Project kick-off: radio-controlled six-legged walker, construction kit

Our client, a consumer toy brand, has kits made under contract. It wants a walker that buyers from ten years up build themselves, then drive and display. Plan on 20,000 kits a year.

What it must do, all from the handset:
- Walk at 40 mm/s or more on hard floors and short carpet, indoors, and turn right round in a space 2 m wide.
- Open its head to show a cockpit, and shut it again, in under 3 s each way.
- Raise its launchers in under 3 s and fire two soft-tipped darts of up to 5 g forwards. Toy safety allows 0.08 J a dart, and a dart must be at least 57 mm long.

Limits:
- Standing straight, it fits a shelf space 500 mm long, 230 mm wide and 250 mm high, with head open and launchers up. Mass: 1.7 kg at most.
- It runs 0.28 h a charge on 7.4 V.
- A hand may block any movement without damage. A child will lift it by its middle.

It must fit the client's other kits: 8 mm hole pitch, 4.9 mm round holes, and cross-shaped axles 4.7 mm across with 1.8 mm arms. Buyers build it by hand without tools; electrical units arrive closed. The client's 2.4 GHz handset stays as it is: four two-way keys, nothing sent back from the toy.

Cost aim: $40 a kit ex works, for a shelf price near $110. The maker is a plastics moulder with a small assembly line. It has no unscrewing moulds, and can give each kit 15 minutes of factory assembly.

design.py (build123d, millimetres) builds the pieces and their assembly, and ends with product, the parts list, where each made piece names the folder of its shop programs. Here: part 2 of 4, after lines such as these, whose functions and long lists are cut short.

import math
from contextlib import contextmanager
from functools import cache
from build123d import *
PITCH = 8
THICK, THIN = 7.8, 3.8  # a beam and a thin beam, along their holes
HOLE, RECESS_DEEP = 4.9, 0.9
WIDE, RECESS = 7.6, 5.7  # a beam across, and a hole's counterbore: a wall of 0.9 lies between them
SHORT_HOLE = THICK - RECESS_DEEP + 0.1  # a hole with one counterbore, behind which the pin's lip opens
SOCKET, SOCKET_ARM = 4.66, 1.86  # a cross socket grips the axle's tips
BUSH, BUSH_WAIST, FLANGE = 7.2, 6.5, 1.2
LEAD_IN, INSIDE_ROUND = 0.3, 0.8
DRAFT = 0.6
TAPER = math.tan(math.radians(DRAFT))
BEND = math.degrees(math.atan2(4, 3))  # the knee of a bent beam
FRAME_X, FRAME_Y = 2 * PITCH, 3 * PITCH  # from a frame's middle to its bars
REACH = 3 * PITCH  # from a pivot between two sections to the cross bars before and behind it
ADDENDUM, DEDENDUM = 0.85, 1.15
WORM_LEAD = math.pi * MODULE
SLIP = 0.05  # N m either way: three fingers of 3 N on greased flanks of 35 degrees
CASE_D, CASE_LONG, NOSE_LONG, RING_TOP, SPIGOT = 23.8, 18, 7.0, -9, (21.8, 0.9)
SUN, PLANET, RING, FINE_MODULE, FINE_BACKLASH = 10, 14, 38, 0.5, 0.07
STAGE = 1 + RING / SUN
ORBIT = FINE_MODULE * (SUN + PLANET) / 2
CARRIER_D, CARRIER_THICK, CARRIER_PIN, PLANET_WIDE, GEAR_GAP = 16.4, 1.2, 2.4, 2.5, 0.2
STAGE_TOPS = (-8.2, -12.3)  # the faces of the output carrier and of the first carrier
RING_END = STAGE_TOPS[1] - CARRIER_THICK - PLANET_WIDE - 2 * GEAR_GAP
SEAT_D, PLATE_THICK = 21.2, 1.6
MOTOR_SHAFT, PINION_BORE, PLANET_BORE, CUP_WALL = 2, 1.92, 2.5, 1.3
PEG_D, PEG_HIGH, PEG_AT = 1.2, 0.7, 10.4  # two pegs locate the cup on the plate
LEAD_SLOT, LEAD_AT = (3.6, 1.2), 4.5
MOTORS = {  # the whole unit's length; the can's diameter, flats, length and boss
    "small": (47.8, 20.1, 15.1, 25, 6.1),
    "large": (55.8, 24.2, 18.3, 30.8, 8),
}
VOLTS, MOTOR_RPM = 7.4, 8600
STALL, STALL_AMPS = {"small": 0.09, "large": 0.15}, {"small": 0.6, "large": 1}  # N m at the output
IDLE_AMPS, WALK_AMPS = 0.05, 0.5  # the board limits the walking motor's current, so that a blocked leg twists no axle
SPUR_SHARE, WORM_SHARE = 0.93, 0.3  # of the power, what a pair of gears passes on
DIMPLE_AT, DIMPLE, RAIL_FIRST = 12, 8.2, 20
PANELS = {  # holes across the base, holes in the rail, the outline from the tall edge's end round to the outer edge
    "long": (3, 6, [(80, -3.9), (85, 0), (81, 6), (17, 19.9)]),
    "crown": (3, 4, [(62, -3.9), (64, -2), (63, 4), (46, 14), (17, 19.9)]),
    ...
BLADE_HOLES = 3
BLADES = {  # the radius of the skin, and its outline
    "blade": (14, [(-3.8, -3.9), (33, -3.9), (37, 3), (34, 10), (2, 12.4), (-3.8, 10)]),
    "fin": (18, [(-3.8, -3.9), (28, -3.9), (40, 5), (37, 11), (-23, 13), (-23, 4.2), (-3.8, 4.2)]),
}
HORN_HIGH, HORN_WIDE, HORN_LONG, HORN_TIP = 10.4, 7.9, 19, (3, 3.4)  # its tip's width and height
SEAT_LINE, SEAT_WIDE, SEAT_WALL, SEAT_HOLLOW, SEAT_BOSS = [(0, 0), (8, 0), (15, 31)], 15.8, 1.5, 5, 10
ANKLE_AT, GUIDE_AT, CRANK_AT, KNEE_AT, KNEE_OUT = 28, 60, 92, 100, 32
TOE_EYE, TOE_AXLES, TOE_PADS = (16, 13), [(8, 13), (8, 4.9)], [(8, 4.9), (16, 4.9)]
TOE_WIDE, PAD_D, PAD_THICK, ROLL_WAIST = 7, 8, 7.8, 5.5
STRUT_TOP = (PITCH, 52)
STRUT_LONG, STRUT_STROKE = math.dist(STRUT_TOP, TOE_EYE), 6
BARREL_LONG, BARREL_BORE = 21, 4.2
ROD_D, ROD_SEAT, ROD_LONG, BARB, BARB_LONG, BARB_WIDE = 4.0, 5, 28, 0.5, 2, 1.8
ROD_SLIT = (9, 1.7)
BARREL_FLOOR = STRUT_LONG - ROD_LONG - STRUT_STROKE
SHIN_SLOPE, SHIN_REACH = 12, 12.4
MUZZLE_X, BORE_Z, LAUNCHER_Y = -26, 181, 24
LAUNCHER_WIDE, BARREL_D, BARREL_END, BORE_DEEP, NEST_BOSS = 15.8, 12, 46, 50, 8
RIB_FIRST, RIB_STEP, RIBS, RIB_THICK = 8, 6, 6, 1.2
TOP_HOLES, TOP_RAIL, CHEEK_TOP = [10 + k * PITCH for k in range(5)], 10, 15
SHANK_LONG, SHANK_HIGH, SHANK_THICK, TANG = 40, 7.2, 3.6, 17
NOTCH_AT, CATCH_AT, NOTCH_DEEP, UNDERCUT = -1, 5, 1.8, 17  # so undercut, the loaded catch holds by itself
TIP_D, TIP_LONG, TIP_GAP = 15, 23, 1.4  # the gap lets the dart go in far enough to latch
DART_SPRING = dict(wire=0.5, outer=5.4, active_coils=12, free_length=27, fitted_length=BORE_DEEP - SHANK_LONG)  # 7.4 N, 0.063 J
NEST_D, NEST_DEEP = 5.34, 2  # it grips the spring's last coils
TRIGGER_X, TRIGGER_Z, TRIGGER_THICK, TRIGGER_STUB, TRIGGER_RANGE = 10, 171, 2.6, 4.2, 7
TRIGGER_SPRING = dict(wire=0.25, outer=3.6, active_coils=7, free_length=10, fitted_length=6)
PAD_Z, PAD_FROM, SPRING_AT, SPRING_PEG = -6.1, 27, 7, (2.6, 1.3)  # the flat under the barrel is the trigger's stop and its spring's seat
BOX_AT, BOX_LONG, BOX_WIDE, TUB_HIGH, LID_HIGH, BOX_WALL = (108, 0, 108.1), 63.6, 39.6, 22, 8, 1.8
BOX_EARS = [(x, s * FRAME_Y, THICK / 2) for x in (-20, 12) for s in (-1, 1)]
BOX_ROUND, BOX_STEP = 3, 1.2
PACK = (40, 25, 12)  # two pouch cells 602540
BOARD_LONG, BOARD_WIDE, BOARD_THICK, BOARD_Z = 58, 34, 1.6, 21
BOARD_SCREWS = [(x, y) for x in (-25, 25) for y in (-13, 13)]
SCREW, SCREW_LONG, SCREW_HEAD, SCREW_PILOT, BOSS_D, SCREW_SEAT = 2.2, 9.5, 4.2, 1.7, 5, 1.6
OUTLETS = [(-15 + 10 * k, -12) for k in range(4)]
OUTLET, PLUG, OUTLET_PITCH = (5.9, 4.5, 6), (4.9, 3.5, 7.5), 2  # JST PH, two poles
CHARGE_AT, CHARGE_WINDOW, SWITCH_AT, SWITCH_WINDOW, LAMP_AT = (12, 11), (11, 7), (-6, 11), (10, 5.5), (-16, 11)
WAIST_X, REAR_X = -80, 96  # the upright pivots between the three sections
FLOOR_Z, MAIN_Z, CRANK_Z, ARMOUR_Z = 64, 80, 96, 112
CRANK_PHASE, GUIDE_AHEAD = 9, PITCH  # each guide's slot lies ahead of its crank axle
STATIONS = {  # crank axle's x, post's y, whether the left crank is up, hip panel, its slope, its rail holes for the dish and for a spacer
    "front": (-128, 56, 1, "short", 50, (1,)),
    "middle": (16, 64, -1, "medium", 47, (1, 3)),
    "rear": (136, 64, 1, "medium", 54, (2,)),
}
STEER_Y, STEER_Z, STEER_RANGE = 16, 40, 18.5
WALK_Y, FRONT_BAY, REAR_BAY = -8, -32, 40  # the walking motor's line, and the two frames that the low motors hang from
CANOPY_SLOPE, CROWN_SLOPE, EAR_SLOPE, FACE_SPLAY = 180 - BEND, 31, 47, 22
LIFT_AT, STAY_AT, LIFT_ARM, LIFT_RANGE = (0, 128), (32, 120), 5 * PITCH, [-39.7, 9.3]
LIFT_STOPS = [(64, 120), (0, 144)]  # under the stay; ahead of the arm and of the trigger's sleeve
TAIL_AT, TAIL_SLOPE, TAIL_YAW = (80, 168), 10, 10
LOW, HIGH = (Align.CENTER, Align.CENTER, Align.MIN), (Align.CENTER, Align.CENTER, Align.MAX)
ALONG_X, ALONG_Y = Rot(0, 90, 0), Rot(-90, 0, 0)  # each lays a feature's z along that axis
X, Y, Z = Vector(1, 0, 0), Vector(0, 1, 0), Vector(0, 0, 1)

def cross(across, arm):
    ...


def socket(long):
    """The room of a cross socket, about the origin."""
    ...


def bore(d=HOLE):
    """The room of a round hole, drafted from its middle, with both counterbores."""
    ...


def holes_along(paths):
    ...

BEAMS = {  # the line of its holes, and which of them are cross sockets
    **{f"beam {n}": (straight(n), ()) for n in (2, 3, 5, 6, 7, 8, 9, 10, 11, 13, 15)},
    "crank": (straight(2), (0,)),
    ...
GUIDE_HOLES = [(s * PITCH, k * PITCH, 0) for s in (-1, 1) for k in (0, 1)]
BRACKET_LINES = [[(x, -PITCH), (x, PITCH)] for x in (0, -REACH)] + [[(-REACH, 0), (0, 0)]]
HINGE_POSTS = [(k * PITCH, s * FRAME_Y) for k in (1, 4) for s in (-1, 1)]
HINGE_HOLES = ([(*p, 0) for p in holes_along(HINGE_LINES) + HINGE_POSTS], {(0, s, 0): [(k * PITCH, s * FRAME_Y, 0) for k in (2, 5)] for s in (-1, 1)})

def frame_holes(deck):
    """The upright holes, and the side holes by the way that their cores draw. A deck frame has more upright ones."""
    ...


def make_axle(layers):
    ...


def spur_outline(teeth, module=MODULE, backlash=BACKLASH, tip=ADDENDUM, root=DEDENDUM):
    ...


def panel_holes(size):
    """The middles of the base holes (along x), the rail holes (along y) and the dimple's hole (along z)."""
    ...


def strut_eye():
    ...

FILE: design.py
@cache
def make_strut_barrel():
    """The eye is the origin, the barrel lies along x. The rod's barbs run in its two windows."""
    with BuildPart() as barrel:
        add(strut_eye())
        with Locations(ALONG_X):
            Cylinder(BUSH / 2, BARREL_LONG, align=LOW)
        chamfer(barrel.faces().sort_by(Axis.X)[-1].edges(), LEAD_IN)
        add(bore(), mode=Mode.SUBTRACT)
        with Locations(Pos(BARREL_FLOOR) * ALONG_X):
            Cylinder(BARREL_BORE / 2, BARREL_LONG, align=LOW, mode=Mode.SUBTRACT)
        with Locations((BARREL_FLOOR, 0, 0)):
            Box(STRUT_STROKE + BARB_LONG, BARB_WIDE + 0.4, PITCH, align=(Align.MIN, Align.CENTER, Align.CENTER), mode=Mode.SUBTRACT)
    return barrel.part


@cache
def make_strut_rod():
    with BuildPart() as rod:
        add(strut_eye())
        with Locations(ALONG_X):
            Cylinder(BUSH / 2, ROD_SEAT, align=LOW)
            Cylinder(ROD_D / 2, ROD_LONG, align=LOW)
        with BuildSketch(Plane.XZ):
            catch, high = ROD_LONG - BARB_LONG, BARREL_BORE / 2 + BARB
            Polygon((catch, -high), (ROD_LONG, -1.7), (ROD_LONG, 1.7), (catch, high), align=None)
        extrude(amount=BARB_WIDE / 2, both=True)
        with Locations((ROD_LONG, 0, 0)):
            Box(2 * ROD_SLIT[0], PITCH, ROD_SLIT[1], mode=Mode.SUBTRACT)
        add(bore(), mode=Mode.SUBTRACT)
    return rod.part


def make_spring(wire, outer, fitted_length, **_):
    with BuildPart() as spring:
        Cylinder(outer / 2, fitted_length, align=LOW)
        Cylinder(outer / 2 - wire, fitted_length, align=LOW, mode=Mode.SUBTRACT)
    return spring.part


# ======== Gear motors

def fine_outline(teeth):
    return spur_outline(teeth, FINE_MODULE, FINE_BACKLASH)


MOTOR_HOLES = [(PITCH * math.cos(k * math.pi / 2), PITCH * math.sin(k * math.pi / 2), -PITCH / 2) for k in range(4)]


@cache
def make_ring_gear():
    """The ring of both stages, with a spigot in the gear case and a seat for the motor's plate."""
    with BuildPart() as ring:
        with Locations((0, 0, RING_TOP)):
            Cone(CASE_D / 2, CASE_D / 2 - 0.1, CASE_LONG + RING_TOP, align=HIGH)
            Cylinder(SPIGOT[0] / 2, SPIGOT[1], align=LOW)
            Cylinder(SPIGOT[0] / 2 - 0.82, SPIGOT[1], align=LOW, mode=Mode.SUBTRACT)
        with BuildSketch(Plane.XY.offset(RING_TOP)):
            add(spur_outline(RING, FINE_MODULE, -FINE_BACKLASH, DEDENDUM - 0.05, ADDENDUM - 0.15))
        extrude(amount=-CASE_LONG, mode=Mode.SUBTRACT)
        with Locations((0, 0, RING_END)):
            Cone(SEAT_D / 2 + 0.02, SEAT_D / 2, CASE_LONG + RING_END, align=HIGH, mode=Mode.SUBTRACT)
    return ring.part


@cache
def make_gear_case():
    """The motor's front: four pin holes round the output's bearing."""
    with BuildPart() as case:
        with Locations((0, 0, RING_TOP)):
            Cone(CASE_D / 2, CASE_D / 2 - 0.1, -RING_TOP - 0.1, align=LOW)
            Cone(SPIGOT[0] / 2 + 0.04, SPIGOT[0] / 2 + 0.01, -RING_TOP - NOSE_LONG, align=LOW, mode=Mode.SUBTRACT)
        with Locations((0, 0, -PITCH / 2)):
            Cone(BUSH / 2 + 0.1, BUSH / 2 + 0.18, PITCH, mode=Mode.SUBTRACT)
        with Locations(MOTOR_HOLES):
            Cone(HOLE / 2, HOLE / 2 + 0.07, PITCH, mode=Mode.SUBTRACT)
            with Locations((0, 0, PITCH / 2)):
                Cone(RECESS / 2, RECESS / 2 + 0.04, 2 * (RECESS_DEEP + 0.05), mode=Mode.SUBTRACT)
        with PolarLocations(PITCH - 0.2, 4, 45):
            Cone(2.1, 2.2, NOSE_LONG - 1.5, align=HIGH, mode=Mode.SUBTRACT)
    return case.part


@cache
def make_carrier(output):
    """A disc under z = 0 with three planet pins; above it the output's hub, or the next stage's sun."""
    with BuildPart() as carrier:
        Cylinder(CARRIER_D / 2, CARRIER_THICK, align=HIGH)
        with PolarLocations(ORBIT, 3):
            Cylinder(CARRIER_PIN / 2, CARRIER_THICK + PLANET_WIDE + GEAR_GAP, align=HIGH)
        if output:
            Cone(BUSH / 2, BUSH / 2 - 0.08, -STAGE_TOPS[0] - 0.1, align=LOW)
            Cylinder(BUSH / 2 + 0.9, -STAGE_TOPS[0] - NOSE_LONG - 0.1 - GEAR_GAP, align=LOW)
            with Locations((0, 0, GEAR_GAP + PITCH / 2)):
                add(socket(PITCH), mode=Mode.SUBTRACT)
        else:
            extrude(fine_outline(SUN), PLANET_WIDE + GEAR_GAP)
            Cylinder(0.8, 2 * PITCH, mode=Mode.SUBTRACT)
    return carrier.part


@cache
def make_fine_gear(teeth, hole):
    with BuildPart() as gear:
        extrude(fine_outline(teeth), PLANET_WIDE / 2, both=True)
        Cylinder(hole / 2, PLANET_WIDE, mode=Mode.SUBTRACT)
    return gear.part


def can_outline(size, more=0):
    _, d, flats, _, _ = MOTORS[size]
    with BuildSketch() as outline:
        Circle(d / 2 + more)
        Rectangle(2 * d, flats + 2 * more, mode=Mode.INTERSECT)
    return outline.sketch


def cup_outline(size):
    with BuildSketch() as outline:
        SlotOverall(MOTORS[size][1] + 3.7, CASE_D) if size == "large" else Circle(CASE_D / 2)
    return outline.sketch


CAN_FACE = -CASE_LONG - PLATE_THICK


@cache
def make_motor_plate(size):
    """It lies between ring gear and cup, with a spigot in the ring, and centres the can by its boss."""
    with BuildPart() as plate:
        extrude(Pos(0, 0, -CASE_LONG) * cup_outline(size), -PLATE_THICK)
        with Locations((0, 0, -CASE_LONG)):
            Cylinder(SEAT_D / 2 + 0.02, CASE_LONG + RING_END, align=LOW)
        with Locations((0, 0, CAN_FACE)):
            Cylinder(MOTORS[size][4] / 2 - 0.02, 2 * CASE_LONG, mode=Mode.SUBTRACT)
            with GridLocations(0, 2 * PEG_AT, 1, 2):
                Cylinder(PEG_D / 2 + 0.05, PEG_HIGH + 0.05, align=LOW, mode=Mode.SUBTRACT)
    return plate.part


@cache
def make_motor_cup(size):
    """It holds the can by its flats and on two posts. The lead leaves through a close slot in its floor; the glue that grips it there is not drawn"""
    long, _, _, can, _ = MOTORS[size]
    deep = long + CAN_FACE
    with BuildPart() as cup:
        extrude(Pos(0, 0, CAN_FACE) * cup_outline(size), deep, dir=-Z, taper=DRAFT)
        extrude(Pos(0, 0, CAN_FACE) * can_outline(size, 0.3), deep - CUP_WALL, dir=-Z, taper=DRAFT, mode=Mode.SUBTRACT)
        with Locations([(s * 5, -2, CUP_WALL - long) for s in (-1, 1)]):
            Cone(1.3, 1.2, deep - CUP_WALL - can - 0.1, align=LOW)
        with Locations([(0, s * PEG_AT, CAN_FACE) for s in (-1, 1)]):
            Cylinder(PEG_D / 2, PEG_HIGH, align=LOW)
        with Locations((0, LEAD_AT, -long)):
            Box(*LEAD_SLOT, 2 * CUP_WALL + 1, mode=Mode.SUBTRACT)
    return cup.part


@cache
def make_can(size):
    *_, long, boss = MOTORS[size]
    with BuildPart() as can:
        extrude(Pos(0, 0, CAN_FACE) * can_outline(size), 5 - long)
        fillet(can.faces().sort_by(Axis.Z)[-1].edges(), 0.9)
        extrude(Pos(0, 0, CAN_FACE + 5 - long) * can_outline(size, -0.5), -5)  # the end cap with the brushes
        with Locations((0, 0, CAN_FACE)):
            Cylinder(boss / 2, PLATE_THICK, align=LOW)
            Cylinder(MOTOR_SHAFT / 2 + 0.02, 2 * PLATE_THICK + 2, mode=Mode.SUBTRACT)
        with Locations([(s * OUTLET_PITCH / 2, LEAD_AT, CAN_FACE - long) for s in (-1, 1)]):
            Box(0.4, 2, 1.5, align=HIGH)  # terminals
    return can.part


@cache
def make_motor_shaft():
    with BuildPart() as shaft:
        with Locations((0, 0, CAN_FACE - 2.5)):
            Cylinder(MOTOR_SHAFT / 2, RING_END + GEAR_GAP + PLANET_WIDE - CAN_FACE + 2.5, align=LOW)
        chamfer(shaft.edges().group_by(Axis.Z)[-1], 0.2)
    return shaft.part


# ======== Launchers

TRIGGER_HOLE = (TRIGGER_X - MUZZLE_X, TRIGGER_Z - BORE_Z)
SPRING_X = TRIGGER_HOLE[0] + SPRING_AT


def dart_way(start=0):
    """The bore, from x = start, and the spring's nest at its end."""
    end, wide = BARREL_END - 2, DART_SPRING["outer"] + 0.1
    with BuildPart() as way:
        for x, more in ((start, TAPER * (end + 2 - start)), (end, TAPER * 2)):
            with BuildSketch(Plane.YZ.offset(x)):
                RectangleRounded(wide + 2 * more, SHANK_HIGH + 0.1 + 2 * more, 1.2)
        loft(ruled=True)
        with Locations(Pos(end) * ALONG_X):
            Cone(wide / 2, wide / 2 - 0.04, BORE_DEEP - NEST_DEEP - end, align=LOW)
        with Locations(Pos(BORE_DEEP) * ALONG_X):
            Cylinder(NEST_D / 2, NEST_DEEP, align=HIGH)
    return way.part


@cache
def make_launcher():
    side, deck = LAUNCHER_WIDE / 2, BARREL_D / 2
    with BuildPart() as launcher:
        with Locations(ALONG_X):
            Cylinder(BARREL_D / 2, BARREL_END - 1, align=LOW)
            Cylinder(NEST_BOSS / 2, BORE_DEEP, align=LOW)
        with Locations(Pos(BORE_DEEP) * ALONG_X):
            Cone(NEST_BOSS / 2, NEST_BOSS / 2 - 1, 1.2, align=LOW)
        with Locations(Pos(BORE_DEEP + 1.2) * ALONG_X):
            Cone(NEST_BOSS / 2 - 1, 0, 0.1, align=LOW)
        with BuildSketch(Plane.XZ):  # the ribs, the end wall, and the deck above them
            with Locations([(RIB_FIRST + k * RIB_STEP, 0) for k in range(RIBS)] + [(BARREL_END - 0.8, 0)]):
                Rectangle(RIB_THICK + 0.2, 2 * deck - 0.4)
            with Locations((TOP_HOLES[2], deck - 0.7)):
                Rectangle(TOP_HOLES[-1] - TOP_HOLES[0] + WIDE, RIB_THICK + 0.4)
        extrude(amount=side, both=True, taper=DRAFT)
        with BuildSketch(Plane.XZ):  # two cheeks on the deck, two round the trigger
            with Locations((TOP_HOLES[2], CHEEK_TOP)):
                RectangleRounded(TOP_HOLES[-1] - TOP_HOLES[0] + WIDE, CHEEK_TOP - deck + 0.7, 2, align=(Align.CENTER, Align.MAX))
            with Locations(TRIGGER_HOLE):
                Circle(WIDE / 2)
                Rectangle(WIDE, -TRIGGER_HOLE[1] - deck + 1.5, align=(Align.CENTER, Align.MIN))
        extrude(amount=side, both=True, taper=DRAFT)
        with BuildSketch(Plane.XZ):
            with Locations((PAD_FROM, PAD_Z)):
                Rectangle(SPRING_X + 2.2 - PAD_FROM, 1.4, align=Align.MIN)
        extrude(amount=2.2, both=True, taper=DRAFT)
        with Locations((SPRING_X, 0, PAD_Z + 0.2)):
            Cone(SPRING_PEG[0] / 2 - 0.6, SPRING_PEG[0] / 2, SPRING_PEG[1] + 0.2, align=HIGH)
        add(launcher_gaps(), mode=Mode.SUBTRACT)
        with BuildSketch(Plane.XZ.offset(PITCH / 2)) as holes:
            with Locations([(x, TOP_RAIL) for x in TOP_HOLES[1::2]] + [TRIGGER_HOLE]):
                Circle(HOLE / 2)
            with Locations([(x, TOP_RAIL) for x in TOP_HOLES[::2]]):
                add(cross(SOCKET, SOCKET_ARM))
        mirror(extrude(holes.sketch, PITCH / 2, taper=-DRAFT, mode=Mode.SUBTRACT), Plane.XZ, mode=Mode.SUBTRACT)
        add(dart_way(), mode=Mode.SUBTRACT)
    return launcher.part


def launcher_gaps(reach=20):
    """The room between the upper cheeks, between the lower ones, and the channel in which the trigger's arm lies."""
    deck, gap = BARREL_D / 2, PITCH + 0.2
    with BuildPart() as gaps:
        with BuildSketch(Plane.XY.offset(deck + 0.1)):
            with Locations((TOP_HOLES[2], 0)):
                Rectangle(6 * PITCH, gap)
        extrude(amount=reach, taper=-DRAFT)
        with BuildSketch(Plane.XY.offset(PAD_Z)):
            with Locations((TRIGGER_HOLE[0], 0)):
                Rectangle(PITCH + 1, gap)
        extrude(amount=reach, dir=-Z, taper=-DRAFT)
        with BuildSketch(Plane.XY.offset(0.4 - SHANK_HIGH / 2)):
            Rectangle(PAD_FROM + 0.2, TRIGGER_THICK + 0.4, align=(Align.MIN, Align.CENTER))
        extrude(amount=reach, dir=-Z, taper=-DRAFT)
    return gaps.part


SPRING_SEAT = PAD_Z - TRIGGER_HOLE[1] - TRIGGER_SPRING["fitted_length"]


@cache
def make_trigger():
    """Its socket is its pivot, along z; y is up. The arm with the hook is ahead, its spring behind, the stub for the sleeve below."""
    catch, foot, stop, step = CATCH_AT - TRIGGER_HOLE[0], -TRIGGER_HOLE[1] - SHANK_HIGH / 2 - 0.2, PAD_Z - TRIGGER_HOLE[1], PAD_FROM - 0.6 - TRIGGER_HOLE[0]
    slope = math.tan(math.radians(UNDERCUT))
    tip = (catch + (NOTCH_DEEP - 0.2) * slope, foot + NOTCH_DEEP)
    with BuildPart() as trigger:
        Cylinder(BUSH / 2, THICK)
        with BuildSketch():
            Polygon((0, -TRIGGER_STUB + 0.1), (SPRING_AT + 2.2, -TRIGGER_STUB + 0.1), (SPRING_AT + 2.2, SPRING_SEAT), (SPRING_AT - 2.6, SPRING_SEAT), (0, 2), align=None)
            Polygon((0, 3), (step + 3, stop), (step, stop), (step, foot), (catch - 0.2 * slope, foot), tip, (catch - 0.2, tip[1]), (catch - 4, foot),
                    (catch - 3, stop - 0.8), (step - 2, stop - 2), (0, -1), align=None)
        extrude(amount=TRIGGER_THICK / 2, both=True)
        with Locations(Pos(SPRING_AT, SPRING_SEAT) * ALONG_Y):
            Cone(SPRING_PEG[0] / 2, SPRING_PEG[0] / 2 - 0.6, SPRING_PEG[1], align=LOW)
        with Locations(Pos(0, -TRIGGER_STUB) * ALONG_Y):
            Cylinder(2.2, TRIGGER_STUB - 2.4, align=LOW)
        with Locations(Pos(0, -TRIGGER_STUB - 0.75 * PITCH + 0.15) * ALONG_Y):
            add(make_axle(1.5))
        add(socket(THICK), mode=Mode.SUBTRACT)
    return trigger.part


@cache
def make_dart_shank():
    """In the launcher's coordinates, as loaded. Its end has a ramp that pushes the hook aside; the tip is moulded through the holes in its tang."""
    low, high = -SHANK_HIGH / 2, NOTCH_DEEP - SHANK_HIGH / 2
    with BuildPart() as shank:
        with BuildSketch(Plane.XZ):
            Polygon((-TANG, low + 1), (NOTCH_AT - 1, low), (NOTCH_AT, low), (NOTCH_AT, high), (CATCH_AT + NOTCH_DEEP * math.tan(math.radians(UNDERCUT)), high),
                    (CATCH_AT, low), (SHANK_LONG - 2.5, low), (SHANK_LONG, low + 1.1), (SHANK_LONG, -low), (NOTCH_AT - 1, -low), (-TANG, -low - 1), align=None)
            with Locations([(x, 0) for x in (10, 17, 31)]):
                Circle(HOLE / 2, mode=Mode.SUBTRACT)
            with Locations((24, 0)):
                add(cross(SOCKET, SOCKET_ARM), mode=Mode.SUBTRACT)
            with Locations((-TANG + 4, 0), (-TANG + 10, 0)):
                Circle(1.5, mode=Mode.SUBTRACT)
        extrude(amount=SHANK_THICK / 2, both=True)
        with Locations(Pos(SHANK_LONG - 1.5) * ALONG_X):  # the seat that the spring pushes on
            Cylinder(DART_SPRING["outer"] / 2 - 0.1, 1.5, align=LOW)
    return shank.part


@cache
def make_dart_tip():
    radius = TIP_D / 2
    with BuildPart() as tip:
        with BuildSketch():
            with BuildLine():
                Polyline((radius - TIP_LONG, radius), (-TIP_GAP - 0.8, radius), (-TIP_GAP, radius - 0.8), (-TIP_GAP, 0), (-TIP_LONG, 0))
                RadiusArc((-TIP_LONG, 0), (radius - TIP_LONG, radius), radius)
            make_face()
        revolve(axis=Axis.X)
        with BuildSketch(Plane.XZ.offset(3)) as window:
            with Locations((-TIP_LONG / 2 + 1, 0)):
                RectangleRounded(13, 8.5, 1.5)
                Rectangle(13, 1.4, mode=Mode.SUBTRACT)
            with Locations((-7, 0)):
                Rectangle(1.4, 8.5, mode=Mode.SUBTRACT)
        side = extrude(window.sketch, radius, taper=-2, mode=Mode.SUBTRACT)
        mirror(side, Plane.XZ, mode=Mode.SUBTRACT)
        add(make_dart_shank(), mode=Mode.SUBTRACT)
    return tip.part


# ======== Battery and receiver box

def box_outline(less=0):
    with BuildSketch() as outline:
        RectangleRounded(BOX_LONG - 2 * less, BOX_WIDE - 2 * less, BOX_ROUND - less / 2)
    return outline.sketch


BOARD_TOP, BOX_TOP = BOARD_Z + BOARD_THICK, TUB_HIGH + LID_HIGH
SCREW_Z = BOARD_TOP + SCREW_SEAT


def boss_cores():
    """The bosses are hollow from below, up to the screws' holes."""
    with BuildPart() as cores:
        with Locations(BOARD_SCREWS):
            Cone(BOSS_D / 2 - 1, BOSS_D / 2 - 1.15, BOARD_Z - SCREW_LONG, align=LOW)
    return cores.part


def screw_wells():
    with BuildPart() as wells:
        with Locations([(x, y, SCREW_Z) for x, y in BOARD_SCREWS]):
            Cone(SCREW_HEAD / 2 + 0.15, SCREW_HEAD / 2 + 0.25, LID_HIGH, align=LOW)
    return wells.part


@cache
def make_tub():
    with BuildPart() as tub:
        extrude(box_outline(-TAPER * TUB_HIGH), TUB_HIGH, taper=DRAFT)
        extrude(Pos(0, 0, TUB_HIGH) * box_outline(BOX_WALL / 2), BOX_STEP)  # the tongue that locates the lid
        with BuildSketch():
            for x, y, _ in BOX_EARS:
                SlotCenterPoint((x, y - math.copysign(1.2, y)), (x, y), WIDE)
                with Locations((x, math.copysign(BOX_WIDE / 2, y))):
                    Rectangle(WIDE, 2 * BOX_WALL)
        extrude(amount=THICK, taper=DRAFT)
        extrude(Pos(0, 0, TUB_HIGH + BOX_STEP) * box_outline(BOX_WALL), BOX_WALL - TUB_HIGH - BOX_STEP, taper=DRAFT, mode=Mode.SUBTRACT)
        with Locations([(x, y, BOX_WALL) for x, y in BOARD_SCREWS]):
            Cone(BOSS_D / 2 + 0.2, BOSS_D / 2, BOARD_Z - BOX_WALL, align=LOW)
        with Locations([(x, y, BOARD_Z) for x, y in BOARD_SCREWS]):
            Cone(SCREW_PILOT / 2 - 0.07, SCREW_PILOT / 2, SCREW_LONG - 1.5, align=HIGH, mode=Mode.SUBTRACT)
        add(boss_cores(), mode=Mode.SUBTRACT)
        with Locations([(s * (PACK[0] / 2 + 0.9), 0, BOX_WALL) for s in (-1, 1)]):  # the pack lies between two ribs
            Box(1.2, PACK[1] - 8, 3, align=LOW)
        with Locations(BOX_EARS):
            add(bore(), mode=Mode.SUBTRACT)
    return tub.part


@cache
def make_lid():
    with BuildPart() as lid:
        extrude(Pos(0, 0, TUB_HIGH) * box_outline(), LID_HIGH, taper=DRAFT)
        chamfer(lid.faces().sort_by(Axis.Z)[-1].edges(), 0.6)
        extrude(Pos(0, 0, TUB_HIGH) * box_outline(BOX_WALL), LID_HIGH - BOX_WALL, taper=DRAFT, mode=Mode.SUBTRACT)
        extrude(Pos(0, 0, TUB_HIGH) * box_outline(BOX_WALL / 2 - 0.05), BOX_STEP + 0.1, mode=Mode.SUBTRACT)
        with Locations([(x, y, BOARD_TOP) for x, y in BOARD_SCREWS]):  # the screws' wells stand on the board
            Cone(SCREW_HEAD / 2 + 1.2, SCREW_HEAD / 2 + 1.3, BOX_TOP - BOARD_TOP - 1, align=LOW)
            Cylinder(SCREW / 2 + 0.15, LID_HIGH, align=LOW, mode=Mode.SUBTRACT)
        add(screw_wells(), mode=Mode.SUBTRACT)
        with BuildSketch(Plane.XY.offset(BOX_TOP)):
            with Locations(OUTLETS):
                Rectangle(OUTLET[0] + 0.8, OUTLET[1] + 0.8)
            for at, window in ((CHARGE_AT, CHARGE_WINDOW), (SWITCH_AT, SWITCH_WINDOW)):
                with Locations(at):
                    Rectangle(*window)
            with Locations(LAMP_AT):
                Circle(1.75)
        extrude(amount=-BOX_WALL, mode=Mode.SUBTRACT)
    return lid.part


@cache
def make_board():
    with BuildPart() as board:
        with BuildSketch():
            Rectangle(BOARD_LONG, BOARD_WIDE)
            with Locations(BOARD_SCREWS):
                Circle(SCREW / 2 + 0.15, mode=Mode.SUBTRACT)
        extrude(amount=BOARD_THICK)
    return board.part


@cache
def make_pack():
    with BuildPart() as pack:
        Box(*PACK, align=LOW)
        fillet(pack.edges().filter_by(Axis.X), 1.5)
    return pack.part

@cache
def make_outlet():
    with BuildPart() as outlet:
        Box(*OUTLET, align=LOW)
        with Locations((0, 0, 1.5)):
            Box(PLUG[0] - 0.03, PLUG[1] - 0.03, OUTLET[2], align=LOW, mode=Mode.SUBTRACT)
            Box(1.4, OUTLET[1], OUTLET[2], align=(Align.CENTER, Align.MIN, Align.MIN), mode=Mode.SUBTRACT)
    return outlet.part


@cache
def make_plug():
    with BuildPart() as plug:
        Box(*PLUG, align=LOW)
        Box(1.2, OUTLET[1] / 2, PLUG[2], align=(Align.CENTER, Align.MIN, Align.MIN))  # its key
        with Locations((0, 0, PLUG[2])):
            Box(*OUTLET[:2], 1, align=HIGH)
    return plug.part


@cache
def make_screw():
    with BuildPart() as screw:
        Cylinder(SCREW / 2, SCREW_LONG, align=HIGH)
        chamfer(screw.edges().group_by(Axis.Z)[0], 0.8)
        Cylinder(SCREW_HEAD / 2, 1.8, align=LOW)
        fillet(screw.edges().group_by(Axis.Z)[-1], 0.7)
        with BuildSketch(Plane.XY.offset(1.8)):
            add(cross(2.2, 0.5))
        extrude(amount=-1, mode=Mode.SUBTRACT)
    return screw.part


# ======== The building instructions: what goes where, from which side, and what it then grips

COLOURS = {"grey": "#a4a7aa", "dark": "#66696d", "black": "#1b1b1d", "red": "#e32a22", "blue": "#1f56b0", "tan": "#d5b885", "white": "#f2f2f0"}
SIDES = {"left": -1, "right": 1}
CLEAR = PITCH + 2  # the travel that frees a piece from its pins


def along(*zs):
    return [(0, 0, z) for z in zs]


def mirrored(points, left):
    return [(x, -y if left else y, z) for x, y, z in points]


def every_hole(upright, sides):
    return upright + [p for spots in sides.values() for p in spots]


HOLES = {  # the middles of each shape's round holes
    **{shape: [(*p, 0) for k, p in enumerate(holes_along(paths)) if k not in keyed] for shape, (paths, keyed) in BEAMS.items()},
    "frame": every_hole(*frame_holes(False)), "deck frame": every_hole(*frame_holes(True)),
    **{f"{size} panel {side}": mirrored([*panel_holes(size)[0][:-1], *panel_holes(size)[1], panel_holes(size)[2]], s < 0)
       for size in PANELS for side, s in SIDES.items()},
    **{f"{size} {side}": [(k * PITCH, 0, 0) for k in range(BLADE_HOLES)] for size in BLADES for side in SIDES},
    **dict.fromkeys(("eye", "twin eye", "cross block", "dish", "strut barrel", "spacer"), along(0)),
    "worm bracket": [(*p, 0) for p in holes_along(BRACKET_LINES)], "hinge frame": every_hole(*HINGE_HOLES), "leg guide": GUIDE_HOLES,
    "horn": [(PITCH, 0, THICK / 2)], "gear case": MOTOR_HOLES, "battery tub": BOX_EARS,
}
SOCKETS = {  # and of what grips an axle
    **{shape: [(*holes_along(paths)[k], 0) for k in keyed] for shape, (paths, keyed) in BEAMS.items()},
    **dict.fromkeys(("bush", "half bush", "disc", "wing", "trigger", "worm", "clutch hub", "gear 8", "gear 12", "gear 16", "gear 20", "gear 24"), along(0)),
    **dict.fromkeys(("eye", "cross block"), [(PITCH, 0, 0)]), **dict.fromkeys(("joint cup", "joint ball", "joint pinion"), along(PITCH)),
    **dict.fromkeys(("tight eye", "angled eye"), [(0, 0, 0), (PITCH, 0, 0)]), "launcher": [(x, 0, TOP_RAIL) for x in TOP_HOLES[::2]],
    "twin eye": [(-PITCH, 0, 0), (PITCH, 0, 0)], "joiner": along(-PITCH / 2, PITCH / 2),
    "bevel gear 12": along(-PITCH), "bevel gear 20": along(-PITCH), "output carrier": along(PITCH / 2), "seat": [(*p, 0) for p in SEAT_LINE[1:]],
    "toe plate": [(x, z - ANKLE_AT, 0) for x, z in TOE_AXLES], **dict.fromkeys(("pad", "link", "thin link"), [(0, 0, 0), (PITCH, 0, 0)]),
    "horn": along(HORN_HIGH / 2), "long joiner": along(-PITCH, PITCH),
}
PEGS = {  # from where to where along z a pin snaps into holes
    "pin": (-PITCH, PITCH), "smooth pin": (-PITCH, PITCH), "long pin": (-PITCH, 2 * PITCH),
    **dict.fromkeys(("axle pin", "long axle pin", "ball pin", "stop pin"), (0, PITCH)),
}
SHAFTS = {**{f"axle {n}": (-n * PITCH / 2, n * PITCH / 2) for n in range(2, 16)}, "axle pin": (-PITCH, 0), "long axle pin": (-2 * PITCH, 0)}


def heading(angle):
    """A direction in the side view, from +x toward +z."""
    return Vector(math.cos(math.radians(angle)), 0, math.sin(math.radians(angle)))


def slope_of(way):
    return math.degrees(math.atan2(way.Z, way.X))


def at(xz, y=0):
    return Vector(xz[0], y, xz[1])


def lay(origin, x_dir, z_dir):
    return Plane(origin, x_dir=x_dir, z_dir=z_dir).location


def flat(origin, angle=0, flip=False):
    """z across the body; x at that angle in the side view."""
    return lay(origin, heading(angle), Y if flip else -Y)


def facing(origin, roll=0, back=False):
    """z along the body; x at that angle from +y toward +z."""
    return lay(origin, Y.rotate(Axis.X, roll), -X if back else X)


def two_bars(a, long_a, b, long_b, elbow):
    """Where a bar from a meets a bar from b, in the side view. elbow = 1: to the left of the line from a to b."""
    span = (b - a).length
    return a + heading(slope_of(b - a) + elbow * math.degrees(math.acos((long_a ** 2 + span ** 2 - long_b ** 2) / (2 * long_a * span)))) * long_a


def meshed(teeth, roll, mate, toward):
    """The roll of a wheel of mate teeth that lies toward that angle from the first."""
    return toward + 180 + (180 - teeth * (roll - toward)) % 360 / mate


def worm_roll(teeth, slope, toward, offset=0):
    """The roll of a worm under (toward = 90) or over (-90) a wheel with a tooth at that slope, offset along x from it."""
    tooth = ((slope + toward) * teeth + 180) % 360 - 180
    return toward - tooth * toward / 90 + 360 * offset / WORM_LEAD


class Booklet:
    def __init__(self, origin):
        self.here, self.body = origin, "body"
        self.places, self.copies, self.steps = {}, [], []
        self.bodies, self.terminals = {"body": []}, {}
        self.joins, self.joints, self.couples, self.loops, self.stops, self.followers, self.springs, self.drives = ([] for _ in range(8))

    def spot(self, point):
        return [round(v, 4) for v in (self.here * Pos(*point)).position]

    def way(self, way):
        return [round(b - a, 4) for a, b in zip(self.here.position, (self.here * Pos(*way)).position)]

    def put(self, colour, shape, places, way, travel=CLEAR, body=None):
        """One step: one copy, or several that don't touch. way is the side that they come from."""
        piece, names = f"{colour} {shape}".strip().capitalize(), []
        for place in places if isinstance(places, list) else [places]:
            self.places.setdefault(piece, []).append(self.here * place)
            names.append(f"{piece}-{len(self.places[piece])}")
            self.copies.append((names[-1], shape, self.here * place))
        self.bodies.setdefault(body or self.body, []).extend(names)
        if names:
            self.steps.append({"put": names, "from": self.way(way), "travel": travel})
        return names if isinstance(places, list) else names[0]

    @contextmanager
    def frame(self, place=Location(), body=None):
        """Local coordinates, and the body that what follows belongs to."""
        before = self.here, self.body
        self.here, self.body = self.here * place, body or self.body
        yield
        self.here, self.body = before

    @contextmanager
    def group(self, name, way, travel=CLEAR, place=Location(), body=None):
        """What is built aside first."""
        steps, self.steps = self.steps, []
        with self.frame(place, body):
            yield
        self.steps = steps + [{"group": name, "steps": self.steps}, {"put": [f"@{name}"], "from": self.way(way), "travel": travel}]

    def pins(self, holes, way, shape="pin", colour=None, end=1):
        """Pins go into the holes from that side. end = -1: the pin's +z end goes in."""
        colour = colour or {"pin": "black", "smooth pin": "grey", "ball pin": "black"}.get(shape, "blue")
        across = Y if abs(way.Y) < 0.5 else X
        places = [lay(Vector(p) + way * PITCH / 2, across - way * across.dot(way), way * end) for p in holes]
        return self.put(colour, shape, places, way, CLEAR + PITCH * (shape == "long pin" and end < 0))

    def fix(self, colour, shape, place, way, pins=(), blue=(), long=(), body=None):
        """Pins go into what is there, behind the named holes of the piece; then the piece goes onto them."""
        behind = lambda holes: [(place * Pos(*HOLES[shape][k])).position - way * PITCH for k in holes]
        self.pins(behind(pins), way)
        self.pins(behind(blue), way, colour="blue")
        self.pins(behind(long), way, "long pin")
        return self.put(colour, shape, place, way, CLEAR + PITCH * bool(long), body)

    def beam(self, colour, start, end, way, pins=(), blue=(), long=(), body=None):
        """A straight beam from its first hole to its last."""
        reach = Vector(end) - Vector(start)
        return self.fix(colour, f"beam {round(reach.length / PITCH) + 1}", lay(start, reach, way), way, pins, blue, long, body)

    def axle(self, tip, way, layers, across, colour="grey", body=None):
        """It slides in, tip first, from that side; across is the direction of one of its arms."""
        return self.put(colour, f"axle {layers}", lay(Vector(tip) + way * layers * PITCH / 2, across, way), way, layers * PITCH + 2, body)

    def panel(self, size, origin, length, across, out, way, **pins):
        side = "right" if out.cross(length).dot(across) > 0 else "left"
        return self.fix("red", f"{size} panel {side}" if size in PANELS else f"{size} {side}", lay(origin, length, out), way, **pins)

    def hinge(self, name, on, point, axis, span=None, **more):
        self.joints.append({"name": name, "type": "hinge", "on": on, "moves": name, "at": self.spot(point), "axis": self.way(axis),
                            **({"range": span} if span else {}), **more})

    def geared(self, follows, drive, ratio, *between, **more):
        self.couples.append({"follows": follows, "drive": drive, "ratio": ratio, "between": list(between), **more})

    def loop(self, first, second, point, axis, **more):
        self.loops.append({"between": [first, second], "at": self.spot(point), "axis": self.way(axis), **more})

    def grips(self):
        """A pin's ends snap into their holes, and its middle is pressed in; so is an axle in a cross socket."""
        found = {}
        for inner, outer, how in ((PEGS, HOLES, "snap"), (SHAFTS, SOCKETS, "press")):
            ports = [(name, tuple((place * Pos(*p)).position)) for name, shape, place in self.copies for p in outer.get(shape, ())]
            for name, shape, place in self.copies:
                if shape in inner:
                    a, b = (tuple((place * Pos(0, 0, z)).position) for z in inner[shape])
                    for other, p in ports:
                        if math.dist(a, p) + math.dist(p, b) - math.dist(a, b) < 0.002:
                            found[name, other] = how if min(math.dist(a, p), math.dist(p, b)) < PITCH else "press"
        return [[*pair, how] for pair, how in found.items()]


# ======== Gear motors and shafts

class Shaft:
    """A line of axles along the body, with what is keyed on it."""

    def __init__(self, kit, name, on, y, z, roll, x=0):
        self.kit, self.name, self.on, self.y, self.z, self.roll = kit, name, on, y, z, roll
        kit.hinge(name, on, (x, y, z), X)

    def add(self, colour, shape, x, way, back=False, travel=2 * CLEAR):
        return self.kit.put(colour, shape, facing((x, self.y, self.z), self.roll, back), way, travel, self.name)

    def axle(self, tip, way, layers):
        return self.kit.axle((tip, self.y, self.z), way, layers, Y.rotate(Axis.X, self.roll), body=self.name)

    def clutch(self, colour, x, way):
        """A wheel of 24 teeth that slips at the ends of the travel."""
        with self.kit.group(f"{self.name} clutch", way, 3 * CLEAR):
            hub, ring = self.add(colour, "clutch hub", x, X), self.add(colour, "clutch ring", x, X)
        self.kit.joins.append([hub, ring, "snap"])
        return ring

    def end_at(self, pivot):
        """It ends in a joint's cup on that pivot."""
        self.pivot, self.onward = pivot, X * math.copysign(1, pivot)
        self.cup = self.add("grey", "joint cup", pivot, self.onward, back=pivot > 0, travel=CLEAR)

    def carry_on(self, beyond, shape="joint ball"):
        """Gives the joint's two halves."""
        return beyond.add("grey", shape, self.pivot, -self.onward, back=self.pivot < 0, travel=CLEAR), self.cup


def gear_motor(kit, job, size, shaft, face, way, lead_below=False):
    """Its face lies at x = face on the shaft's line, and its body toward way. Gives the can and the rotor's shaft."""
    place = facing((face, shaft.y, shaft.z), 180 * ((way.X > 0) != lead_below), back=way.X > 0)
    roll, carrier_body, axis = -way.X * shaft.roll, shaft.name, Z * -way.X
    with kit.group(f"{job} motor", way, PITCH + 0.2, place, shaft.on):
        case = kit.put("grey", "gear case", Pos(), Z)
        ring = kit.put("grey", "ring gear", Pos(), -Z)
        kit.put("red", "output carrier", Pos(0, 0, STAGE_TOPS[0]) * Rot(0, 0, roll), -Z, CASE_LONG + 2, carrier_body)
        for stage, top in enumerate(STAGE_TOPS):
            level, planets = top - CARRIER_THICK - GEAR_GAP - PLANET_WIDE / 2, []
            for k in range(3):
                name, angle = f"{job} planet {3 * stage + k + 1}", roll + 120 * k
                centre = Vector(ORBIT, 0, level).rotate(Axis.Z, angle)
                planets.append(kit.put("white", "planet", Pos(centre) * Rot(0, 0, angle * (1 - RING / PLANET)), -Z, body=name))
                kit.hinge(name, carrier_body, centre, axis)
                kit.geared(name, carrier_body, -RING / PLANET, planets[-1], ring, planet=True)
            roll, driven = STAGE * roll + 180 / SUN, carrier_body
            carrier_body = f"{job} rotor" if stage else f"{job} carrier"
            kit.hinge(carrier_body, shaft.on, (0, 0, level), axis)
            if stage == 0:
                sun = kit.put("white", "sun carrier", Pos(0, 0, STAGE_TOPS[1]) * Rot(0, 0, roll), -Z, body=carrier_body)
            else:
                with kit.group(f"{job} motor can", -Z):
                    can = kit.put("", f"{size} motor can", Pos(), Z)
                    rotor = kit.put("", f"{size} motor shaft", Pos(), Z, body=carrier_body)
                    kit.steps[-2]["put"] += kit.steps.pop()["put"]
                    plate = kit.put("dark", f"{size} motor plate", Pos(), Z)
                    sun = kit.put("white", "pinion", Pos(0, 0, level) * Rot(0, 0, roll), Z, body=carrier_body)
            kit.geared(carrier_body, driven, STAGE, sun, planets[0], planet=True)
        cup = kit.put("dark", f"{size} motor cup", Pos(), -Z, 4 * CLEAR)
        kit.terminals[job] = [shaft.on, kit.spot((0, LEAD_AT, CAN_FACE - MOTORS[size][3] - 0.8)), kit.way(-Z), kit.way(X)]
    kit.joins += [[can, plate, "press"], [sun, rotor, "press"], [ring, case, "weld"], [plate, ring, "weld"], [cup, plate, "weld"]]
    return [can, rotor]


def drive(kit, joint, motor, ratio, peak):
    """ratio: from the gear motor's output to the joint. peak: what its clutch or its current limit lets through to the joint."""
    kit.drives.append({"joint": joint, "by": motor, "rated": round(0.8 * peak, 2), "peak": round(peak, 2), "speed": round(MOTOR_RPM * 6 / STAGE ** 2 / ratio)})


# ======== Legs

def leg_pose(station, s):
    """The crank pin and the guide pin of a leg."""
    x, _, up, *_ = STATIONS[station]
    pin, slot = at((x, CRANK_Z)) + heading(90 - CRANK_PHASE) * PITCH * -s * up, x - GUIDE_AHEAD
    return pin, at((slot, pin.Z - math.sqrt((CRANK_AT - GUIDE_AT) ** 2 - (pin.X - slot) ** 2)))


def leg_place(station, s):
    pin, guide = leg_pose(station, s)
    up = (pin - guide).normalized()
    return lay(pin - up * CRANK_AT + Y * s * STATIONS[station][1], (Y * s).cross(up), up)


RISE = PAD_D / 2 - min((leg_place(station, s) * Pos(way * x, 0, z)).position.Z for station in STATIONS for s in (-1, 1) for way in (-1, 1) for x, z in TOE_PADS)
ANKLE = at((0, ANKLE_AT))
TOE_RANGE = slope_of(two_bars(ANKLE, (at(TOE_EYE) - ANKLE).length, at(STRUT_TOP), STRUT_LONG - STRUT_STROKE, -1) - ANKLE) - slope_of(at(TOE_EYE) - ANKLE)


def toe(kit, leg, name, way):
    """Two plates with a rubber sole and two links above it, and the strut that presses them down."""
    top, eye = Vector(way * STRUT_TOP[0], 0, STRUT_TOP[1]), Vector(way * TOE_EYE[0], 0, TOE_EYE[1])
    down, side = (eye - top).normalized(), Y * way
    upper, lower = (Vector(way * x, 0, z) for x, z in TOE_AXLES)
    plate = lambda y: lay(ANKLE + side * y, X * way, -side)
    with kit.group(name, X * way, 2 * CLEAR, body=name):
        kit.put("black", "toe plate", plate(-10), side)
        kit.put("grey", "axle 3", [flat(upper), flat(lower)], side)
        for y in (-4, 4):
            kit.put("black", "pad", lay(lower + side * y, X * way, side), side, 2 * CLEAR)
        kit.put("black", "thin link", lay(upper - side * 6, X * way, side), side, 3 * CLEAR)
        kit.put("grey", "axle 2", flat(eye), side)
        kit.put("black", "bush", flat(upper), side, 2 * CLEAR)
        with kit.group(f"{name} strut", side, 2 * CLEAR):
            rod = kit.put("black", "strut rod", lay(eye, -down, Y), Y, body=f"{name} rod")
            spring = kit.put("", "strut spring", lay(eye - down * ROD_SEAT, Y, -down), -down, ROD_LONG, f"{name} rod")
            barrel = kit.put("red", "strut barrel", lay(top, down, Y), -down, CLEAR, f"{name} barrel")
        kit.put("black", "thin link", lay(upper + side * 6, X * way, side), side)
        kit.put("black", "toe plate", plate(10), side)
    kit.joins.append([rod, barrel, "snap"])
    kit.hinge(name, leg, ANKLE, -side, [0, round(TOE_RANGE, 1)])
    kit.hinge(f"{name} barrel", leg, top, Y)
    kit.joints.append({"name": f"{name} rod", "type": "slide", "on": f"{name} barrel", "moves": f"{name} rod", "at": kit.spot(top),
                       "axis": kit.way(-down), "range": [0, STRUT_STROKE]})
    kit.loop(f"{name} rod", name, eye, Y)
    kit.stops += [{"joint": f"{name} rod", "at": end, "between": [rod, barrel]} for end in (0, STRUT_STROKE)]
    kit.springs.append({"copy": spring, "from": [f"{name} rod", kit.spot(eye - down * ROD_SEAT)], "to": [f"{name} barrel", kit.spot(top + down * BARREL_LONG)]})


def rail_hole(k, y=0):
    return Vector(RAIL_FIRST + k * PITCH, y, 0)


def pair(kit, size, holes, between):
    """Two panels side by side along x, pinned at those rail holes through what between() puts."""
    left = kit.panel(size, -Y * PITCH, X, -Y, Z, Y)
    kit.pins([rail_hole(k, -PITCH) for k in holes], Y, "long pin")
    between()
    return left, kit.panel(size, Y * PITCH, X, Y, Z, Y)


def strip(kit, colour, first, last):
    return lambda: kit.put(colour, f"beam {last - first + 1}", flat(rail_hole(first)), Y, 2 * CLEAR)


def knee_link(kit, name, ahead):
    """It reaches inward ahead of the post, and slides on the body's wall when the leg is pushed in."""
    root, inner = Vector(0, PITCH, KNEE_AT), Vector(0, -PITCH, KNEE_AT - PITCH) + ahead * 2 * PITCH
    with kit.group(f"{name} link", Y, 3 * CLEAR):
        kit.put("black", "tight eye", lay(root, ahead, Y), Y)
        kit.axle(root + ahead * PITCH / 2, ahead, 2, Y, "blue")
        kit.put("black", "step beam", lay(root + ahead * 2 * PITCH, -Y, X), ahead)
        kit.pins([inner, inner - Y * PITCH], ahead, "axle pin", "grey", end=-1)
        kit.put("black", "link", lay(inner + ahead * PITCH, -Y, X), ahead)


def knee_armour(kit, name, size, slope, holes):
    dish_hole, *spacers = holes
    knee, shin, hip = Vector(0, KNEE_OUT, KNEE_AT), -Z.rotate(Axis.X, -SHIN_SLOPE), Z.rotate(Axis.X, slope)

    def hip_middle():
        kit.put("red", "cross block", flat(rail_hole(dish_hole), 180), Y, 2 * CLEAR)
        kit.put("grey", "spacer", [flat(rail_hole(k)) for k in spacers], Y, 2 * CLEAR)

    kit.put("black", "bush", flat((0, 2 * PITCH, KNEE_AT)), Y, 2 * CLEAR)
    kit.put("black", "tight eye", lay(knee, -Y, X), Y)
    with kit.group(f"{name} shin", Y, place=lay(knee + shin * SHIN_REACH, shin, X.cross(shin))):
        pair(kit, "long", (2, 4), strip(kit, "black", 2, 4))
        kit.pins([(PITCH / 2, s * PITCH, 0) for s in (-1, 1)], -X, "axle pin", end=-1)
        kit.put("black", "tight eye", [flat((-SHIN_REACH, s * PITCH, 0)) for s in (-1, 1)], -X)
    with kit.group(f"{name} hip", Y + 2 * Z, place=lay(knee + hip * PITCH / 2, hip, hip.cross(X))):
        pair(kit, size, holes, hip_middle)
        kit.pins([rail_hole(dish_hole - 1)], Z, "axle pin", "black")
        kit.put("black", "dish", Pos(rail_hole(dish_hole - 1) + Z * PITCH), Z)
        kit.pins([(PITCH / 2, s * 2 * PITCH, -PITCH) for s in (-1, 1)], -X)
        kit.put("black", "cross block", [lay((-PITCH / 2, s * 2 * PITCH, -PITCH), Z, X) for s in (-1, 1)], -X)
    kit.axle(knee - X * 2.5 * PITCH, X, 5, hip)


def leg_post(kit, name, side, station):
    kit.put("black", "post", flat(ANKLE, 90), Y)
    for way in (Y, -Y):
        kit.put("black", "half bush", flat(ANKLE + way * 6), way)
    for way, end in ((1, "first"), (-1, "second")):
        toe(kit, name, f"{side} {station} {end} toe", way)
    kit.axle(ANKLE - Y * 2 * PITCH, Y, 4, X)
    for way in (Y, -Y):
        kit.put("red", "half bush", flat(ANKLE + way * 14), way)
    kit.pins([(way * STRUT_TOP[0], 0, STRUT_TOP[1]) for way in (-1, 1)], Y, "smooth pin")
    kit.fix("black", "tee beam", flat((0, PITCH, STRUT_TOP[1]), 180), Y, pins=(1, 3, 4))
    kit.put("black", "beam 3", [flat((way * PITCH, 0, CRANK_AT), -90) for way in (-1, 1)], Y)
    for z in (CRANK_AT - PITCH, CRANK_AT - 2 * PITCH):
        kit.beam("black", (-PITCH, PITCH, z), (PITCH, PITCH, z), Y, pins=(1,), blue=(0, 2))
    kit.pins([(0, 0, CRANK_AT)], -Y, "smooth pin")
    kit.axle((0, -PITCH / 2, KNEE_AT), Y, 4, X)
    knee_link(kit, name, -X * SIDES[side])
    knee_armour(kit, name, *STATIONS[station][3:])


def leg(kit, station, side, on):
    """It hangs on its crank's pin. A second pin, 32 mm lower, runs in the guide's slot; its head holds the leg to the guide."""
    x, y, *_ = STATIONS[station]
    s, name = SIDES[side], f"{side} {station} leg"
    pin, guide = leg_pose(station, s)
    out, layer, axle = Y * s, Y * s * (y - PITCH), at((x, CRANK_Z))
    slot = at((guide.X, FLOOR_Z)) + layer
    kit.put("grey", "bush", flat(axle + layer - out * PITCH, 90 - CRANK_PHASE), out, 2 * CLEAR, f"{station} cranks")
    kit.put("black", "crank", flat(axle + layer, slope_of(pin - axle)), out, body=f"{station} cranks")
    with kit.group(name, out, body=on):
        with kit.frame(leg_place(station, s), name):
            leg_post(kit, name, side, station)
        kit.put("grey", "leg guide", flat(slot), -out)
        kit.put("tan", "stop pin", lay(guide + layer + out * PITCH / 2, Z, out), -out, 2 * CLEAR, name)
        kit.pins([slot + at(p) for p in GUIDE_HOLES], -out, "long pin")
        kit.put("grey", "beam 2", [flat(slot - out * PITCH + X * way * PITCH, 90) for way in (-1, 1)], -out, 2 * CLEAR)
    kit.hinge(name, f"{station} cranks", pin + layer, Y)
    kit.loop(on, name, guide + layer, Y, type="slot", along=[0, 0, 1])


def crank_box(kit, station, on, end, layers):
    """Bevel gears of 12:20 from a shaft, which comes from that end, to the crank axle. Gives the shaft."""
    x, y, *_ = STATIONS[station]
    cranks, slope = f"{station} cranks", 90 - CRANK_PHASE
    stub = Shaft(kit, f"{station} stub", on, 0, CRANK_Z, STUB_ROLL, x)
    kit.hinge(cranks, on, (x, 0, CRANK_Z), Y)
    small = stub.add("dark", "bevel gear 12", x, Z, back=end > 0)
    large = kit.put("tan", "bevel gear 20", flat((x, 0, CRANK_Z), slope, flip=end > 0), -Y * end, PITCH, cranks)
    kit.put("grey", "bush", [flat((x, s * (FRAME_Y - SHORT_HOLE - 0.1), CRANK_Z), slope) for s in (-1, 1)], Z, body=cranks)
    kit.axle((x, y - PITCH / 2, CRANK_Z), -Y, round(y / 4) - 1, heading(slope), body=cranks)
    stub.axle(x + end * PITCH / 2, X * end, layers)
    if station == "middle":
        kit.geared(stub.name, cranks, 20 / 12, small, large)
    else:
        kit.geared(cranks, stub.name, 12 / 20, large, small)
    return stub


STUB_ROLL = (20 * CRANK_PHASE - 180) % 360 / 12
MAIN_ROLL = meshed(20, STUB_ROLL, 12, -90)
CLUTCH_ROLL = worm_roll(8, CANOPY_SLOPE, 90)
ARMOUR_ROLL = meshed(24, CLUTCH_ROLL, 8, -90)
WALK_RATIO = 2 * (20 / 12) ** 2
WALK_TORQUE = STALL["large"] * (WALK_AMPS - IDLE_AMPS) / (STALL_AMPS["large"] - IDLE_AMPS) * WALK_RATIO * SPUR_SHARE ** 3


# ======== Side walls. A rail lies next to the frames: its colour, z, ends, and the x of its pins into them.
# An upright lies outside the rails: its colour, x, ends, the z of its black and blue pins, and of the long ones that go on into a frame.

MIDDLE_WALL = ([("grey", 64, -32, 80, (80,)), ("grey", 80, -40, 72, (-40, -24, 40, 48)), ("grey", 96, 0, 80, (8, 24)), ("grey", 112, -16, 80, (-8, 8, 40, 48))],
               [("grey", -64, 48, 80, (), (), (64,)), ("grey", 0, 64, 160, (96, 112), (80,), ()), ("grey", 16, 56, 152, (80,), (112,), ()),
                ("grey", 32, 56, 120, (64, 80, 96, 112), (), ()), ("grey", 56, 64, 160, (96, 112), (80,), (64,)), ("black", 64, 96, 160, (96, 112), (), ()),
                ("black", 72, 80, 144, (80, 96, 112), (), ()), ("black", 80, 96, 144, (96, 112), (), ())])
REAR_WALL = ([("grey", 56, 104, 152, ()), ("black", 64, 112, 144, (128,)), ("black", 80, 112, 144, (128,)), ("black", 96, 112, 160, (128,))],
             [("grey", 112, 56, 88, (64,), (56, 80), ()), ("grey", 120, 56, 88, (56, 80), (), ()), ("black", 136, 56, 96, (56, 80), (), ()),
              ("black", 144, 56, 96, (56,), (), (64, 80, 96))])
BANDS = [(("head", (-104, 64)), ("body", (-72, 64))), (("body", (72, 64)), ("rear section", (104, 56)))]  # the two ball pins of each
RAIL_Y, UPRIGHT_Y, HOLDER_Y = (FRAME_Y + k * PITCH for k in (1, 2, 3))


def ball_pins(kit, s):
    kit.pins([at(p, s * RAIL_Y) for band in BANDS for on, p in band if on == kit.body], Y * s, "ball pin", end=-1)


def wall(kit, s, rails, uprights):
    """Gives its uprights by their x."""
    out, built = Y * s, {}
    for colour, z, start, end, _ in rails:
        kit.beam(colour, (start, s * RAIL_Y, z), (end, s * RAIL_Y, z), out)
    for colour, x, low, high, *pins, through in uprights:
        kit.pins([(x, s * RAIL_Y, z) for z in through], out, "long pin", end=-1)
        built[x] = kit.beam(colour, (x, s * UPRIGHT_Y, low), (x, s * UPRIGHT_Y, high), out, *[[(z - low) // PITCH for z in zs] for zs in pins])
    ball_pins(kit, s)
    kit.pins([(x, s * RAIL_Y, z) for _, z, _, _, xs in rails for x in xs], -out)
    return built


def body_wall(kit, side):
    """Gives its uprights, the beam that stops the waist, the lift's two stops, and the bush that trips the trigger."""
    s = SIDES[side]
    out, tie = Y * s, at((WAIST_X + 2 * PITCH, MAIN_Z), s * UPRIGHT_Y)
    with kit.group(f"{side} wall", out, 5 * CLEAR):
        root, splice = at((WAIST_X + 5 * PITCH, FLOOR_Z), s * RAIL_Y), at((WAIST_X + REACH, FLOOR_Z), s * UPRIGHT_Y)
        waist = kit.put("grey", "waist beam", flat(root, 180, flip=True), out)
        uprights = wall(kit, s, *MIDDLE_WALL)
        kit.pins([splice - out * PITCH], out, colour="tan")
        kit.pins([root], out, "long pin", "black", end=-1)
        kit.beam("grey", splice, splice + X * 6 * PITCH, out, pins=(3, 5), blue=(1,))
        kit.pins([tie], -out, "long pin")
        kit.put("grey", "spacer", flat(tie - out * PITCH), -out, 2 * CLEAR)
        kit.fix("black", "lever 6", flat(at(TAIL_AT, s * RAIL_Y), -90), -out, pins=(2, 4))
        kit.pins([at(STAY_AT, s * UPRIGHT_Y)], -out, "smooth pin")
        stay = at(STAY_AT, s * RAIL_Y)
        bar = kit.beam("grey", stay, stay + heading(BEND) * LIFT_ARM, -out, body=f"{side} stay")
        kit.pins([at(LIFT_STOPS[0], s * UPRIGHT_Y)], -out, "axle pin", end=-1)
        kit.pins([at(LIFT_STOPS[1], s * UPRIGHT_Y)], -out, "long axle pin", "grey", end=-1)
        under, ahead = kit.put("grey", "half bush", [flat(at(p, s * (RAIL_Y + PITCH / 4))) for p in LIFT_STOPS], -out, 2 * CLEAR)
        trip = kit.put("grey", "bush", flat(at(LIFT_STOPS[1], s * LAUNCHER_Y)), -out)
    kit.hinge(f"{side} stay", "body", stay, -Y)
    kit.loop(f"{side} stay", "cradle", stay + heading(BEND) * LIFT_ARM, Y)
    return dict(uprights=uprights, waist=waist, under=[bar, under], ahead=ahead, trip=trip)


# ======== The middle section's core

def pivot_frame(kit, name, pivot):
    """The nose that the next section turns on, with a worm's bracket under it. The bracket's wheel lies at its rear end."""
    bar = pivot - math.copysign(REACH, pivot)
    with kit.group(name, -Y):
        kit.put("grey", "hinge frame", Pos(pivot, 0, FLOOR_Z) * Rot(0, 0, 180 * (pivot > 0)), Z)
        kit.beam("grey", (bar, -PITCH, FLOOR_Z - PITCH), (bar, PITCH, FLOOR_Z - PITCH), -Z, long=(0, 2))
        kit.put("grey", "worm bracket", Pos(max(pivot, bar), 0, STEER_Z + PITCH), -Z)


def floor(kit, colour, pivot):
    """The floor of the head or of the rear section. Its two tongues reach round the nose, and are keyed to the pivot's axle."""
    bar = pivot + math.copysign(REACH, pivot)
    lower, upper = (Pos(bar, 0, FLOOR_Z + s * PITCH) * Rot(0, 0, math.copysign(90, pivot)) for s in (-1, 1))
    kit.put("grey", "keyed tongue", lower, Z)
    kit.pins([(bar, s * PITCH, FLOOR_Z - PITCH) for s in (-1, 1)], Z, "long pin")
    kit.put(colour, "deck frame", Pos(bar + math.copysign(FRAME_X, pivot), 0, FLOOR_Z), Z, 2 * CLEAR)
    kit.put("grey", "keyed tongue", upper, Z)


WAIST_POSTS = [(colour, WAIST_X + x, y) for colour, (x, y) in zip(("black", "black", "grey", "grey"), HINGE_POSTS)]


def waist_links(kit):
    """On each side two eyes on an axle tie the two posts together, and a cross block ties the front post to the wall."""
    for side, s in SIDES.items():
        front, back = (Vector(x, y, FLOOR_Z + PITCH) for _, x, y in WAIST_POSTS if y * s > 0)
        with kit.group(f"{side} waist link", -Y):
            kit.put("grey", "eye", Pos(front), Z)
            kit.axle(front + X * PITCH / 2, X, 2, Y)
            kit.put("grey", "eye", lay(back, -X, Z), X)
        kit.put("grey", "cross block", lay(front + (X + Z) * PITCH, -X, Y), -Y)


def waist_posts(kit):
    for colour, x, y in WAIST_POSTS:
        kit.put("grey", "half bush", Pos(x, y, FLOOR_Z - 6), -Z if y < 0 else -X, PITCH)
        kit.axle((x, y, FLOOR_Z - 1.5 * PITCH), Z, 6, X, colour)
        for k, shape in enumerate(("spacer", "bush") if colour == "grey" else ("bush",), 1):
            kit.put("grey", shape, Pos(x, y, MAIN_Z + k * PITCH), Z, 2 * CLEAR)


def steering(kit):
    """A small motor, 8:24 through a clutch, and one shaft with two worms. The rear worm turns the rear section's pivot. The front worm
    turns the head's by way of an idler, so that both ends swing to the same side and the three pairs of legs stand on an arc"""
    hanger, idler_x = REAR_BAY - FRAME_X - PITCH, WAIST_X + REACH
    shaft = Shaft(kit, "steering worm", "body", STEER_Y, STEER_Z, 0)
    output = Shaft(kit, "steering output", "body", STEER_Y, STEER_Z + 2 * PITCH, meshed(24, 0, 8, 90), hanger)
    with kit.group("steering bay", -Y):
        kit.put("dark", "frame", Pos(REAR_BAY, 0, MAIN_Z), Z)
        bearing = [Vector(REAR_BAY + FRAME_X + PITCH, s * PITCH, MAIN_Z) for s in (-1, 1)]  # for the main shaft's rear end
        kit.beam("dark", *bearing, X, long=(0, 2))
        kit.beam("dark", *[p + X * PITCH for p in bearing], X)
        kit.fix("dark", "long tee", facing((hanger, STEER_Y, MAIN_Z), 180), -X, pins=(1, 2))
        kit.pins([(hanger, STEER_Y, output.z + s * PITCH) for s in (-1, 1)], -X)
        drive(kit, "head", gear_motor(kit, "steering", "small", output, hanger - PITCH / 2, -X), 3 * 24, SLIP * 24 * WORM_SHARE)
        output.axle(hanger - 1.5 * PITCH, X, 3)
        pinion = output.add("dark", "gear 8", hanger + PITCH, X)
    kit.geared(output.name, shaft.name, -3, pinion, shaft.clutch("grey", hanger + PITCH, -Z))
    front, rear = shaft.add("grey", "worm", idler_x, -Z), kit.put("grey", "worm", facing((REAR_X, STEER_Y, STEER_Z), 180), -Z, body=shaft.name)
    seam = hanger + 2.5 * PITCH
    shaft.axle(seam, -X, 13)
    shaft.add("grey", "joiner", seam, X)
    shaft.axle(seam, X, 9)
    kit.hinge("idler", "body", (idler_x, 0, STEER_Z), Z)
    with kit.frame(Pos(idler_x, 0, STEER_Z) * Rot(0, 0, 180 / 24), "idler"):
        idler = kit.put("grey", "gear 24", Pos(), -Y, 2 * CLEAR)
        kit.axle(Z * 4.5 * PITCH, -Z, 5, X)
        kit.put("grey", "bush", Pos(0, 0, 4 * PITCH), Z)
    kit.geared("idler", "head", -1, idler, kit.put("grey", "gear 24", Pos(WAIST_X, 0, STEER_Z), -X, 2 * CLEAR, "head"))
    kit.geared(shaft.name, "idler", 24, front, idler)
    kit.geared("rear section", shaft.name, 1 / 24, kit.put("grey", "gear 24", Pos(REAR_X, 0, STEER_Z), -Y, 2 * CLEAR, "rear section"), rear)


def walking(kit):
    """The large motor, 12:24 to the main shaft, and 12:20 to the middle stub. The stub goes on to the head, the main shaft to the rear"""
    hanger, tees = FRONT_BAY + FRAME_X + PITCH, FRONT_BAY - FRAME_X
    main = Shaft(kit, "main shaft", "body", 0, MAIN_Z, MAIN_ROLL)
    output = Shaft(kit, "walking output", "body", WALK_Y, FLOOR_Z, meshed(24, MAIN_ROLL, 12, math.degrees(math.atan2(FLOOR_Z - MAIN_Z, WALK_Y))), hanger)
    with kit.group("walking bay", -Y):
        kit.put("grey", "frame", Pos(FRONT_BAY, 0, MAIN_Z), Z)
        kit.put("grey", "long tee", facing((tees + PITCH, 0, MAIN_Z)), Z)
        kit.pins([(tees, s * PITCH, MAIN_Z) for s in (-1, 1)], -X, "long pin", end=-1)
        kit.put("grey", "tee beam", facing((tees - PITCH, 0, MAIN_Z)), -X)
        kit.fix("grey", "tongue", facing((hanger, WALK_Y, MAIN_Z), 180), X, pins=(1, 2))
        kit.pins([(hanger, WALK_Y, output.z + s * PITCH) for s in (-1, 1)], X)
        drive(kit, "middle cranks", gear_motor(kit, "walking", "large", output, hanger + PITCH / 2, X), WALK_RATIO, WALK_TORQUE)
        output.axle(hanger + 1.5 * PITCH, -X, 4)
        output.add("grey", "bush", hanger - PITCH, -X)
        pinion = output.add("tan", "gear 12", hanger - 2 * PITCH, -X)
    kit.geared(output.name, main.name, -2, pinion, main.add("grey", "gear 24", hanger - 2 * PITCH, Z))
    seam = hanger + 1.5 * PITCH
    main.add("grey", "joiner", seam, Z)
    main.axle(seam, -X, 9)
    main.axle(seam, X, 11)
    main.end_at(REAR_X)
    kit.put("grey", "frame", Pos(STATIONS["middle"][0], 0, CRANK_Z), -Y)
    stub = crank_box(kit, "middle", "body", -1, 11)
    wheel = stub.add("tan", "gear 20", tees - 2 * PITCH, -X)
    kit.geared(main.name, stub.name, -20 / 12, main.add("black", "gear 12", tees - 2 * PITCH, -X), wheel)
    stub.end_at(WAIST_X)
    return main, stub
